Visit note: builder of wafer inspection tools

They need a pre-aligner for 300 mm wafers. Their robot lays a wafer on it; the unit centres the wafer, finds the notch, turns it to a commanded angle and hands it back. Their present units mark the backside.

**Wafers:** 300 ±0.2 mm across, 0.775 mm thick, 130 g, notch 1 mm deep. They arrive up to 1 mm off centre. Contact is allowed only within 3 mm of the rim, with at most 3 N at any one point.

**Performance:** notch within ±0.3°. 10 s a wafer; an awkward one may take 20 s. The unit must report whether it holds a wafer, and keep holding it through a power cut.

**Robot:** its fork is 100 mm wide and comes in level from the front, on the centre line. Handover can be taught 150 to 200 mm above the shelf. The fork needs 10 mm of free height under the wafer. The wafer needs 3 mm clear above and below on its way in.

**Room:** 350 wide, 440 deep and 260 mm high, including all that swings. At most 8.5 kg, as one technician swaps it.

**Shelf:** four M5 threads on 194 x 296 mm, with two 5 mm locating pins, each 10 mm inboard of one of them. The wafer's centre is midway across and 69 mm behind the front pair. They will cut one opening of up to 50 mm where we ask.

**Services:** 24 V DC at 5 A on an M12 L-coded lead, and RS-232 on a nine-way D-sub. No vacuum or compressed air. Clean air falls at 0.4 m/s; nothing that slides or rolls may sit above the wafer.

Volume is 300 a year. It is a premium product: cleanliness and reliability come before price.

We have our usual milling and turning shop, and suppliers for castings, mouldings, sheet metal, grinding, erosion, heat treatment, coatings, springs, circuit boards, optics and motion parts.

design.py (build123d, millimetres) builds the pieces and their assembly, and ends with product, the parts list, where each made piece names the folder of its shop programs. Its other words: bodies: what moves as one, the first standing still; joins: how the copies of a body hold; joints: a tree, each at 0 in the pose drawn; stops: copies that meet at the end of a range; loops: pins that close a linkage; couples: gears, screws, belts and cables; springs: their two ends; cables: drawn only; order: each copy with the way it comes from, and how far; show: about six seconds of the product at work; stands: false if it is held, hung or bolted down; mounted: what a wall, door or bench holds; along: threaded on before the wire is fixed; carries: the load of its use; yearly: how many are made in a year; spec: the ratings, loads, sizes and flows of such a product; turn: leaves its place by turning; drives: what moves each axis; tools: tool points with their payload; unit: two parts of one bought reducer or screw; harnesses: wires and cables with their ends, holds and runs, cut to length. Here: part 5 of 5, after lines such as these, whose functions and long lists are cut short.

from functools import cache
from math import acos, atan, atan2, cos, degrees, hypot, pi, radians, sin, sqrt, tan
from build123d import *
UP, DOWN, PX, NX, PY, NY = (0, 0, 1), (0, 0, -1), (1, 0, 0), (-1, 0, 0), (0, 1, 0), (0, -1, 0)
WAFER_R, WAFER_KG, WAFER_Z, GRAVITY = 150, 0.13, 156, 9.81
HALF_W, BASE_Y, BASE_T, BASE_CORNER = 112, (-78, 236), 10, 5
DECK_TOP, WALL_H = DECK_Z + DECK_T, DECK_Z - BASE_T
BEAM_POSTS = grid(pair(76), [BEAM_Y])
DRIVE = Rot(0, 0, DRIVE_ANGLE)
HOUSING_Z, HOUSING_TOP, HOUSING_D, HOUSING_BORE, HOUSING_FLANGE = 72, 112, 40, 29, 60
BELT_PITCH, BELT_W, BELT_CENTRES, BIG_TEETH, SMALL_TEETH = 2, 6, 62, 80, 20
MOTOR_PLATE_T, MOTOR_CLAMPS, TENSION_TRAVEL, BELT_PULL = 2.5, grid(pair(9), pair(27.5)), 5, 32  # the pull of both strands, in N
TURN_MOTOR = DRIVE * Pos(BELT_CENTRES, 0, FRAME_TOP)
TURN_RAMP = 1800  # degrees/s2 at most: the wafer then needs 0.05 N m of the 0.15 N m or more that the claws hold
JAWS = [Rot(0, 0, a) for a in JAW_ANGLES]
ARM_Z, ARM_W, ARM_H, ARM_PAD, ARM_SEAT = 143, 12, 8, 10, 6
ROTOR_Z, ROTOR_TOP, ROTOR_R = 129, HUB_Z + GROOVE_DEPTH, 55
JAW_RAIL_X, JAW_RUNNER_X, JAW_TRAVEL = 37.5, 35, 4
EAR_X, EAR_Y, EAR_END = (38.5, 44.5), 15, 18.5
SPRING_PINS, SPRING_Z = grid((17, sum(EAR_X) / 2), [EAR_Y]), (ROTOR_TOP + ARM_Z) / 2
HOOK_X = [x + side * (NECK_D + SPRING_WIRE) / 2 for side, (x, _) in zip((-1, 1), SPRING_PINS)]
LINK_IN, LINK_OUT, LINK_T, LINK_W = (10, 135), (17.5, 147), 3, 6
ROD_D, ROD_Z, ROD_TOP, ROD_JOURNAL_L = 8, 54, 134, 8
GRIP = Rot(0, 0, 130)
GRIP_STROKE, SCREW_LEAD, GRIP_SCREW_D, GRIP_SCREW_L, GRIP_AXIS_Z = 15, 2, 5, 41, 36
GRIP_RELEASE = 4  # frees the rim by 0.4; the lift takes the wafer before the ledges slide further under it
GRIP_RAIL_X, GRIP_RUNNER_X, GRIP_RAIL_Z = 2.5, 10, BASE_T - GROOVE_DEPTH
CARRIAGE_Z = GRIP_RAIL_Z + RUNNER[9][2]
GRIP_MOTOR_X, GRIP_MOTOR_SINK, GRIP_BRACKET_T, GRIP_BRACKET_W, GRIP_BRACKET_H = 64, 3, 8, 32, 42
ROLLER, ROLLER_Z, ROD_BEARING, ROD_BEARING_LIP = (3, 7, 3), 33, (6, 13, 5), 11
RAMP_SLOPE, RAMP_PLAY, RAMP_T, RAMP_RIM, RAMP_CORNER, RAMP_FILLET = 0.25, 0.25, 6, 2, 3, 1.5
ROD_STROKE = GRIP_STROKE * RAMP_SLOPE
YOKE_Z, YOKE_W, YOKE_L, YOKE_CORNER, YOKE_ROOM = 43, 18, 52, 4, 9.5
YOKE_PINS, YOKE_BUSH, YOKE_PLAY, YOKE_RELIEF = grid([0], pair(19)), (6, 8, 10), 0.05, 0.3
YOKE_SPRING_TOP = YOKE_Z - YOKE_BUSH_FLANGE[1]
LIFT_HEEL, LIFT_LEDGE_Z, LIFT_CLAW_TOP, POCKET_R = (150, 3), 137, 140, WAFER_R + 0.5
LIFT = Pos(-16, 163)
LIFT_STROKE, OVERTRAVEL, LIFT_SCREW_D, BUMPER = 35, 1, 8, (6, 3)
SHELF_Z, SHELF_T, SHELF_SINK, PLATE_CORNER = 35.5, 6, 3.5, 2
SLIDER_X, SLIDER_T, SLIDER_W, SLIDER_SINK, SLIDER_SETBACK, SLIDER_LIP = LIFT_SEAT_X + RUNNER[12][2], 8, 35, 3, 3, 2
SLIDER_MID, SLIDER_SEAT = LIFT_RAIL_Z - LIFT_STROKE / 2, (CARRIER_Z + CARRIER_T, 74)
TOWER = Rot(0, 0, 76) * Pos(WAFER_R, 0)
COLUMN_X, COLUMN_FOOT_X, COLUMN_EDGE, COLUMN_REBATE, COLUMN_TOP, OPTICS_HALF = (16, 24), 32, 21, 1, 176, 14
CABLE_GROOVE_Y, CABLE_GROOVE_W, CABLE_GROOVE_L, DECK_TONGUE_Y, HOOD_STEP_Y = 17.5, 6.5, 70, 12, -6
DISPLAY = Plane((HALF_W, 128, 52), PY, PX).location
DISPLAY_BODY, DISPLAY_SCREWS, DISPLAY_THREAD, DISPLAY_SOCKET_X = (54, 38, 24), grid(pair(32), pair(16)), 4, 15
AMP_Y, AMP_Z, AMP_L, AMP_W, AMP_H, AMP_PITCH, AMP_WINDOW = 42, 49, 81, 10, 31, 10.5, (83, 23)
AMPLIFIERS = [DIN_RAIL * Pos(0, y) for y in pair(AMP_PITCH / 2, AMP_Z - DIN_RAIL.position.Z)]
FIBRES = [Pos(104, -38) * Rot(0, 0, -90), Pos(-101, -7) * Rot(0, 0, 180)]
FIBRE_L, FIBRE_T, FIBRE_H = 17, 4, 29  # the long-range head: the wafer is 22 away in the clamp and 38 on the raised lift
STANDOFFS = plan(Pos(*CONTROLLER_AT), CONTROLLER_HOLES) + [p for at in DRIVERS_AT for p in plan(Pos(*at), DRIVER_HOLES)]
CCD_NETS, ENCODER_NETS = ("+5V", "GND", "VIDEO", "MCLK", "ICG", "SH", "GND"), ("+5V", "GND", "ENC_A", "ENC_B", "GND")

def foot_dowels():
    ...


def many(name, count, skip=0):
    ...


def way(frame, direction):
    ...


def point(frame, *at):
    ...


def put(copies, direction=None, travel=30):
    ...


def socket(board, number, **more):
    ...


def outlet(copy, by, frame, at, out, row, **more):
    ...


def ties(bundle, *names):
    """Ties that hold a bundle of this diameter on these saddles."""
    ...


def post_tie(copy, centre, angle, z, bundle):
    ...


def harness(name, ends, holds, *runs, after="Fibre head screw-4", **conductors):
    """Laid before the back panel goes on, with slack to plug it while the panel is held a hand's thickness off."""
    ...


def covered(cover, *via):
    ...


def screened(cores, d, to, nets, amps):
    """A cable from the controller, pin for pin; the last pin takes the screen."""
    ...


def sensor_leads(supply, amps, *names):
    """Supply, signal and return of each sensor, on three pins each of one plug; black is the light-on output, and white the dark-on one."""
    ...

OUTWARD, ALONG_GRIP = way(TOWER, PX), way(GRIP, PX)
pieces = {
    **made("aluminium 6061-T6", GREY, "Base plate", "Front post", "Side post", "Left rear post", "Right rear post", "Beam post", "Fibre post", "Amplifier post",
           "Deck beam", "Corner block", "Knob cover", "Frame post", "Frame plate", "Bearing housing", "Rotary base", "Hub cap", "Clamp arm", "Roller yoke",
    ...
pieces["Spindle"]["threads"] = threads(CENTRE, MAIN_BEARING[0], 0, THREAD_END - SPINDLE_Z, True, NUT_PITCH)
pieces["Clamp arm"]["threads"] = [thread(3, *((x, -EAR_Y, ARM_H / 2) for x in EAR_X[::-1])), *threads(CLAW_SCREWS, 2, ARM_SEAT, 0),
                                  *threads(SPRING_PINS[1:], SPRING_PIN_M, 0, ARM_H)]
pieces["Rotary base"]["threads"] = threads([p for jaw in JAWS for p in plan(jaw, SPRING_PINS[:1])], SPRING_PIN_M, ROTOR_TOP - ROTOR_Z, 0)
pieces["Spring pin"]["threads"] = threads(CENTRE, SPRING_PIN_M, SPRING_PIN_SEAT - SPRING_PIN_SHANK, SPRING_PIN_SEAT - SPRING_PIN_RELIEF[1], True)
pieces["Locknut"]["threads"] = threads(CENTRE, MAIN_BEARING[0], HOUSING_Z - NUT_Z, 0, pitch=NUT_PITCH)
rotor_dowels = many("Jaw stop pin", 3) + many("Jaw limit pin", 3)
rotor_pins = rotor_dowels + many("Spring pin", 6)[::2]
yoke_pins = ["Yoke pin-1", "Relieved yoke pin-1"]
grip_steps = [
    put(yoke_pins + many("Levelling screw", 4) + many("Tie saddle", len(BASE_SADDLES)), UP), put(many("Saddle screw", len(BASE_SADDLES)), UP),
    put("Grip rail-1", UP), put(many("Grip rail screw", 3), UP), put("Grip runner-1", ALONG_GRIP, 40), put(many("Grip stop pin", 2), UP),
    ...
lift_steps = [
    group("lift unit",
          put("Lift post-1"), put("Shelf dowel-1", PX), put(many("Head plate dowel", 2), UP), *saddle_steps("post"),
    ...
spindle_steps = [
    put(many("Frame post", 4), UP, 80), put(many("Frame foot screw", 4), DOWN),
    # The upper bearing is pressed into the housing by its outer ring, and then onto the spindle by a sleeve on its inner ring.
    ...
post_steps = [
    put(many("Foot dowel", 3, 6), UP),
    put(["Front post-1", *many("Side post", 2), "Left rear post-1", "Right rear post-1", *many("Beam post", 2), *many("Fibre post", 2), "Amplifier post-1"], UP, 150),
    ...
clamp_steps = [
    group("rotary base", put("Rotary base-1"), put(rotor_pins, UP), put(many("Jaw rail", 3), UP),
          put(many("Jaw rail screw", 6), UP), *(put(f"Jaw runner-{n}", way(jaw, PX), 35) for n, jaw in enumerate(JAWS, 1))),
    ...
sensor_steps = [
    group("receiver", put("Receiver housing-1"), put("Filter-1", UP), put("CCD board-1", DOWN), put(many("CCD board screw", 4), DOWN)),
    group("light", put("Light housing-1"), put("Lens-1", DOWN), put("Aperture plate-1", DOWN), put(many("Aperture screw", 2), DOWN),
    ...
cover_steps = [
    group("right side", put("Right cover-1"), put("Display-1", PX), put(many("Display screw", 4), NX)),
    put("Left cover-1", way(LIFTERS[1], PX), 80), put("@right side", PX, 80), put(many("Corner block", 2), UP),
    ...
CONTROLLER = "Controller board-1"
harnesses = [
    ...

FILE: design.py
    harness("Amplifiers", {"controller": socket(CONTROLLER, 8),
                           **{f"held{n}": outlet(f"Fibre amplifier-{n}", "lead", at, (AMP_L / 2, 0, 6), PX, UP, pitch=1.2) for n, at in enumerate(AMPLIFIERS, 1)}},
            {"beam post": post_tie("Beam post-2", BEAM_POSTS[1], -50, 75, 3)},
            ["controller", 150, [66, 180, 76], [94, 155, 84], [97, 125, 96], [85, 106, 95], "beam post", 34, "held2"], ["beam post", 50, [84, 95, 50], "held1"],
            wires=sensor_leads("AUX_24V", 0.04, "held1", "held2")),
    harness("Display", {"controller": socket(CONTROLLER, 9), "display": outlet("Display-1", "JST PH 4", DISPLAY, (DISPLAY_SOCKET_X, 0, -DISPLAY_BODY[2]), DOWN, PX)}, {},
            covered("twisted", "controller", 110, [86, 182, 65], [84, 168, 40], [76, 150, 46], "display"),
            wires=[[net, f"controller.{k}", f"display.{k}", f"AWG26 {colour}", amps] for k, (net, colour, amps) in enumerate(
                (("AUX_24V", "red", 0.08), ("GND", "black", 0.08), ("PANEL_TXD", "orange", 0.01), ("PANEL_RXD", "yellow", 0.01)), 1)]),
    harness("CCD", {"controller": socket(CONTROLLER, 11), "ccd": socket("CCD board-1", 1)}, {"beam post": post_tie("Beam post-2", BEAM_POSTS[1], 250, 90, 3)},
            ["controller", 150, [84, 165, 116], [70, 135, 88], [63, 108, 70], "beam post", 49, "ccd"],
            cables=[screened("6x0.05", 3, "ccd", CCD_NETS, 0.02)]),
    harness("Light", {"controller": socket(CONTROLLER, 12), "led": socket("LED board-1", 1)},
            {**ties(1.8, "bracket"), "groove": {"by": "tape", "on": "Sensor column-1", "at": point(TOWER, COLUMN_X[1] + 1, CABLE_GROOVE_Y, DECK_TOP + 6), "along": UP}},
            covered("twisted", "controller", 95, [10, 188, 92], [8, 186, 108], [22, 180, 108], "groove", 50, "bracket", 45, "led"),
            wires=[["+5V", "controller.1", "led.1", "AWG28 red", 0.02], ["LED_K", "controller.2", "led.2", "AWG28 black", 0.02]]),

    *(harness(f"Fibres {n}", {"head": outlet(f"Fibre head-{n}", "lead", FIBRES[n - 1], (0, 0, DECK_TOP - FIBRE_H), DOWN, PX),
                              "amplifier": outlet(f"Fibre amplifier-{3 - n}", "spring", AMPLIFIERS[2 - n], (-AMP_L / 2, 0, AMP_H / 2), NX, UP)},
              ties(2.2, *(v for v in via if isinstance(v, str))), ["head", *via, "amplifier"],
              cables=[{"kind": "duplex plastic fibre, black", "d": 2.2, "from": "head", "to": "amplifier"}])
      for n, via in ((1, [74, [103.5, -27, 66]]), (2, [139, [-98, -16, 60], [-78, -38, 25], "fibres left", 85, "fibres right", 105, [82, -32, 36]]))),
]

product = {
    "name": "Edge-grip pre-aligner for 300 mm wafers",
    "yearly": 300,
    "pieces": pieces,
    "bodies": {
        "frame": ["Base plate-1"],
        "rotor": ["Spindle-1", *many("Spindle bearing inner", 2), "Bearing spacer-1", "Locknut-1", "Locknut pad-1", "Locknut set screw-1",
                  "Home vane-1", *many("Vane screw", 3), "Spindle pulley-1", "Pulley flange-1", *many("Pulley screw", 3),
                  *many("Rod bush", 2), "Rotary base-1", *many("Flange screw", 3),
                  *many("Jaw rail", 3), *many("Jaw rail screw", 6), *rotor_pins, *many("Jaw spring", 3), "Hub cap-1", *many("Hub screw", 3)],
        "motor pulley": ["Turn motor shaft-1", "Motor pulley-1", "Pulley set screw-1"],
        "rod": ["Push rod-1", "Rod head-1", "Rod head screw-1", *many("Link pin", 6)[::2], *many("Link clip", 6)[::2]],
        **{f"link {n}": [f"Link-{n}"] for n in (1, 2, 3)},
        **{f"jaw {n}": [f"Clamp arm-{n}", f"Jaw runner-{n}", *many("Clamp arm screw", 4, 4 * n - 4), f"Clamp claw-{n}", *many("Clamp claw screw", 2, 2 * n - 2),
                        f"Jaw stop screw-{n}", f"Jaw stop nut-{n}", f"Spring pin-{2 * n}", f"Link pin-{2 * n}", f"Link clip-{2 * n}"] for n in (1, 2, 3)},
        "yoke": ["Roller yoke-1", "Rod bearing outer-1", "Bearing retainer-1", *many("Retainer screw", 2), *many("Yoke bush", 2), "Roller inner-1", "Roller pin-1",
                 *many("Roller spacer", 2), "Jaw flag-1", *many("Jaw flag screw", 2)],
        "rod seat": ["Rod bearing inner-1"],
        "roller": ["Roller-1"],
        "ramp": ["Ramp carriage-1", "Grip runner-1", *many("Carriage screw", 4), "Ramp-1", *many("Ramp screw", 2), "Grip flag-1", *many("Grip flag screw", 2),
                 "Grip nut-1", *many("Grip nut screw", 2)],
        "grip screw": ["Grip lead screw-1"],
        "lifter": ["Lift slider-1", "Lift runner-1", *many("Slider screw", 4), "Lift nut-1", *many("Lift nut screw", 4), "Lift flag-1", *many("Lift flag screw", 2),
                   "Lift carrier-1", *many("Carrier screw", 4), *many("Carrier dowel", 2), *many("Cranked lift arm", 2), "Rear lift arm-1", *many("Lift arm screw", 6),
                   *many("Lift claw", 3), *many("Lift claw screw", 3)],
        "lift screw": ["Lift lead screw-1", "End bearing inner-1", "Hand knob-1", "Knob set screw-1"],
    },
    # Screws on the moving bodies, motors and guides take a low-outgassing thread lock; those in the PEEK claws are tightened to 0.06 N m.
    "joins": [
        *([pin, "Base plate-1", "press"] for pin in yoke_pins + many("Grip stop pin", 2) + many("Foot dowel", len(foot_dowels()))),
        *([pin, "Rotary base-1", "press"] for pin in rotor_dowels),
        *([pin, "Lift carrier-1", "press"] for pin in many("Carrier dowel", 2)),
        *([pin, "Lift post-1", "press"] for pin in ["Shelf dowel-1", *many("Head plate dowel", 2)]),
        *([copy, "Spindle-1", "press"] for copy in ["Spindle bearing inner-2", *many("Rod bush", 2)]),
        ["Spindle bearing outer-2", "Bearing housing-1", "press"],
        *([copy, "Roller yoke-1", "press"] for copy in [*many("Yoke bush", 2), "Roller pin-1"]),
        *([standoff, "Back panel-1", "press"] for standoff in many("Standoff", len(STANDOFFS))),  # self-clinching
        *([copy, "DIN rail-1", "clamp"] for copy in [*many("Fibre amplifier", 2), "Rail end stop-1"]),
        ["Roller inner-1", "Roller pin-1", "press"], ["End bearing outer-1", "Head plate-1", "press"],
        ["Bumper-1", "Motor shelf-1", "glue"], ["Bumper-2", "Head plate-1", "glue"],
        *([f"Knob cover magnet-{n}", "Knob cover-1", "glue"] for n in (1, 2)),
        *([f"Knob cover magnet-{n}", f"Knob cover screw-{n}", "magnet"] for n in (1, 2)),
        ["Lens-1", "Light housing-1", "glue"], ["Filter-1", "Receiver housing-1", "glue"],
    ],
    # Raised lift claws stand in the clamp arms' way, so gates on the controller board guard both axes. Unless the lift is down, the spindle
    # gets only the regrip's crawl: no steps faster than 45 degrees/s, and none while the home vane shades its sensor. At that speed the rotor
    # carries 0.0006 J of the 0.013 J that its halted motor catches, and stands within 0.5 degrees of the 3.7 that are left.
    # The lift gets no steps upward while the vane shades its sensor, nor until 0.5 s after the spindle's last step.
    "joints": [
        {"name": "turn", "type": "hinge", "on": "frame", "moves": "rotor", "at": [0, 0, HOUSING_TOP], "axis": UP},
        {"name": "turn motor", "type": "hinge", "on": "frame", "moves": "motor pulley", "at": point(TURN_MOTOR, 0, 0, 0), "axis": UP},
        {"name": "grip", "type": "slide", "on": "frame", "moves": "ramp", "at": point(GRIP, GRIP_RUNNER_X, 0, CARRIAGE_Z), "axis": way(GRIP, NX),
         "range": [0, GRIP_STROKE]},
        {"name": "grip motor", "type": "hinge", "on": "frame", "moves": "grip screw", "at": point(GRIP, GRIP_MOTOR_X, 0, GRIP_AXIS_Z), "axis": ALONG_GRIP},
        {"name": "yoke", "type": "slide", "on": "frame", "moves": "yoke", "at": [0, 0, YOKE_Z], "axis": UP, "range": [0, ROD_STROKE]},
        {"name": "roller", "type": "hinge", "on": "yoke", "moves": "roller", "at": [0, 0, ROLLER_Z], "axis": way(GRIP, PY)},
        {"name": "rod bearing", "type": "hinge", "on": "yoke", "moves": "rod seat", "at": [0, 0, ROD_Z - ROD_BEARING[2] / 2], "axis": UP},
        {"name": "rod", "type": "slide", "on": "rotor", "moves": "rod", "at": [0, 0, ROTOR_Z], "axis": UP, "range": [0, ROD_STROKE]},
        *({"name": f"link {n}", "type": "hinge", "on": "rod", "moves": f"link {n}", "at": point(jaw, LINK_IN[0], 0, LINK_IN[1]), "axis": way(jaw, PY)}
          for n, jaw in enumerate(JAWS, 1)),
        # The driven travel; pulled by hand, the jaws go 0.5 further to their limit pins and take the rod along
        *({"name": f"jaw {n}", "type": "slide", "on": "rotor", "moves": f"jaw {n}", "at": point(jaw, JAW_RUNNER_X, 0, ARM_Z), "axis": way(jaw, PX),
           "range": [0, JAW_TRAVEL]} for n, jaw in enumerate(JAWS, 1)),
        {"name": "lift", "type": "slide", "on": "frame", "moves": "lifter", "at": point(LIFT, SLIDER_X, 0, SLIDER_MID), "axis": UP,
         "range": [-OVERTRAVEL, LIFT_STROKE + OVERTRAVEL]},
        {"name": "lift motor", "type": "hinge", "on": "frame", "moves": "lift screw", "at": point(LIFT, 0, 0, SHELF_Z), "axis": DOWN},
    ],
    "stops": [
        {"joint": "grip", "at": 0, "between": ["Ramp carriage-1", "Grip stop pin-1"]},
        {"joint": "grip", "at": GRIP_STROKE, "between": ["Ramp carriage-1", "Grip stop pin-2"]},
        *({"joint": f"jaw {n}", "at": 0, "between": [f"Jaw stop screw-{n}", f"Jaw stop pin-{n}"]} for n in (1, 2, 3)),
        {"joint": "lift", "at": -OVERTRAVEL, "between": ["Lift slider-1", "Bumper-1"]},
        {"joint": "lift", "at": LIFT_STROKE + OVERTRAVEL, "between": ["Lift slider-1", "Bumper-2"]},
    ],
    "loops": [
        # The jaw springs keep the roller on the ramp, until a gripped wafer holds it clear
        {"between": ["ramp", "roller"], "type": "slot", "at": [0, 0, ROLLER_Z], "axis": way(GRIP, PY), "along": way(GRIP, (1, 0, RAMP_SLOPE))},
        # The jaw springs and the yoke springs press the rod and its bearing together
        {"between": ["rod", "rod seat"], "at": [0, 0, ROD_Z - ROD_BEARING[2] / 2], "axis": UP},
        *({"between": [f"link {n}", f"jaw {n}"], "at": point(jaw, LINK_OUT[0], 0, LINK_OUT[1]), "axis": way(jaw, PY)} for n, jaw in enumerate(JAWS, 1)),
    ],
    "couples": [
        {"follows": "turn motor", "drive": "turn", "ratio": BIG_TEETH / SMALL_TEETH, "between": ["Motor pulley-1", "Spindle pulley-1"], "belt": "Belt-1"},
        {"follows": "grip motor", "drive": "grip", "ratio": 360 / SCREW_LEAD, "between": ["Grip lead screw-1", "Grip nut-1"], "unit": True},
        {"follows": "lift motor", "drive": "lift", "ratio": 360 / SCREW_LEAD, "between": ["Lift lead screw-1", "Lift nut-1"], "unit": True},
        {"follows": "roller", "drive": "grip", "between": ["Roller-1", "Ramp-1"], "friction": True},
    ],
    "springs": [{"copy": f"Jaw spring-{n}", "from": ["rotor", point(jaw, HOOK_X[0], EAR_Y, SPRING_Z)],
                 "to": [f"jaw {n}", point(jaw, HOOK_X[1], EAR_Y, SPRING_Z)]} for n, jaw in enumerate(JAWS, 1)]
               + [{"copy": f"Yoke spring-{n}", "from": ["frame", point(GRIP, *pin, BASE_T)], "to": ["yoke", point(GRIP, *pin, YOKE_SPRING_TOP)]}
                  for n, pin in enumerate(YOKE_PINS, 1)],
    "drives": [
        {"joint": "turn", "by": ["Turn motor-1", "Turn motor shaft-1"], "rated": 0.9, "peak": 1.2, "speed": 360, "acceleration": TURN_RAMP, "brake": False},
        {"joint": "grip", "by": ["Grip motor-1", "Grip lead screw-1"], "rated": 35, "peak": 50, "speed": 40, "brake": False},
        # The lift's screw locks itself. The peak holds at speed; at a crawl the motor stalls at 92 N at most, which the guide bears on any claw
        {"joint": "lift", "by": ["Lift motor-1", "Lift lead screw-1"], "rated": 40, "peak": 55, "speed": 25, "brake": False},
    ],
    "tools": [{"on": "Clamp claw-1", "at": [0, 0, WAFER_Z], "payload_kg": WAFER_KG},
              {"on": "Lift claw-1", "at": [WAFER_R, 0, LIFT_LEDGE_Z], "payload_kg": WAFER_KG}],
    "carries": [{"on": many(claw, 3), "newtons": round(WAFER_KG * GRAVITY, 1)} for claw in ("Clamp claw", "Lift claw")],
    # Bolted down in the host, whose interlocked enclosure guards the arms and the lift's slots.
    "stands": False,
    "mounted": ["Base plate-1"],
    # Supply: 24 V DC, 5 A at most, from the host by Power socket-1 to Controller board-1 (5 A fuse, polarity guard, 5 V and 3.3 V regulators).
    # The host's stop circuit cuts that supply; its commands come by Serial socket-1 (RS-232C).
    # The inlet's earth contact goes to Bonding screw-1 in the base, and Earth screw-1 takes the host's earth strap.
    # Driver board-1 drives Grip motor-1 (0.6 A), -2 Lift motor-1 (0.5 A), -3 Turn motor-1 (1.2 A), each by four wires;
    # each takes 24 V behind a 1.1 A fuse, step, direction, enable and its current from the controller.
    # To the controller: the turn motor's encoder (5 V, screened); Slot sensor-1 and -2 (ramp back, forward), -3 and -4 (lift down, up),
    # -5 (turn home, arms over the lift claws), -6 and -7 (jaws loose, empty), three wires each; Fibre amplifier-1 and -2 (24 V, 40 mA),
    # each with two fibres to its head; CCD board-1 (5 V, screened), LED board-1 (20 mA), Fan-1 (24 V, 50 mA, tachometer) and
    # Display-1 (24 V, 80 mA, RS-232). No cable moves.
    "cables": [],
    "harnesses": harnesses,
    "order": [put("Base plate-1"), *grip_steps, *lift_steps, *spindle_steps, *post_steps, *clamp_steps, *sensor_steps, *cover_steps],
    # Open and rise, take the wafer down, grip, scan one turn, go to the target, free the rim, hand over, and open
    "show": [{"move": {"grip": GRIP_STROKE, "lift": LIFT_STROKE}, "seconds": 1.4}, {"move": {"lift": 0}, "seconds": 1.4},
             {"move": {"grip": 0}, "seconds": 0.4}, {"move": {"turn": 360}, "seconds": 1.8}, {"move": {"turn": 480}, "seconds": 0.8},
             {"move": {"grip": GRIP_RELEASE}, "seconds": 0.5}, {"move": {"lift": LIFT_STROKE}, "seconds": 1.4}, {"move": {"grip": GRIP_STROKE}, "seconds": 0.3}],
    "spec": {
        "grams": 7000,
        "size": [290, 390, 236], "wafer": 300, "volts": 24, "watts": 120, "rpm": 60, "range_c": [5, 40],
        "mates": [["Lift claw-1", "wafer pocket 300", [0, 0, LIFT_LEDGE_Z], UP], ["Clamp claw-1", "edge grip for a 300 rim", [0, 0, WAFER_Z], UP],
                  ["Motor plate-1", "NEMA 17 mount"], ["Motor shelf-1", "NEMA 17 mount"], ["Grip bracket-1", "NEMA 11 mount"],
                  ["Serial socket-1", "D-sub 9"], ["Power socket-1", "M12 power plug"], ["DIN rail-1", "DIN rail"]],
        "loads": [{"on": "Spindle pulley-1", "newtons": BELT_PULL, "way": way(DRIVE, PX)}, {"on": "Motor pulley-1", "newtons": BELT_PULL, "way": way(DRIVE, NX)}],
        "work": [{"drive": "grip", "by": "motor", "out": "jaw 1", "travel": JAW_TRAVEL, "newtons": 5.1, "rated": 35}],  # opens each jaw against its spring
    },
}
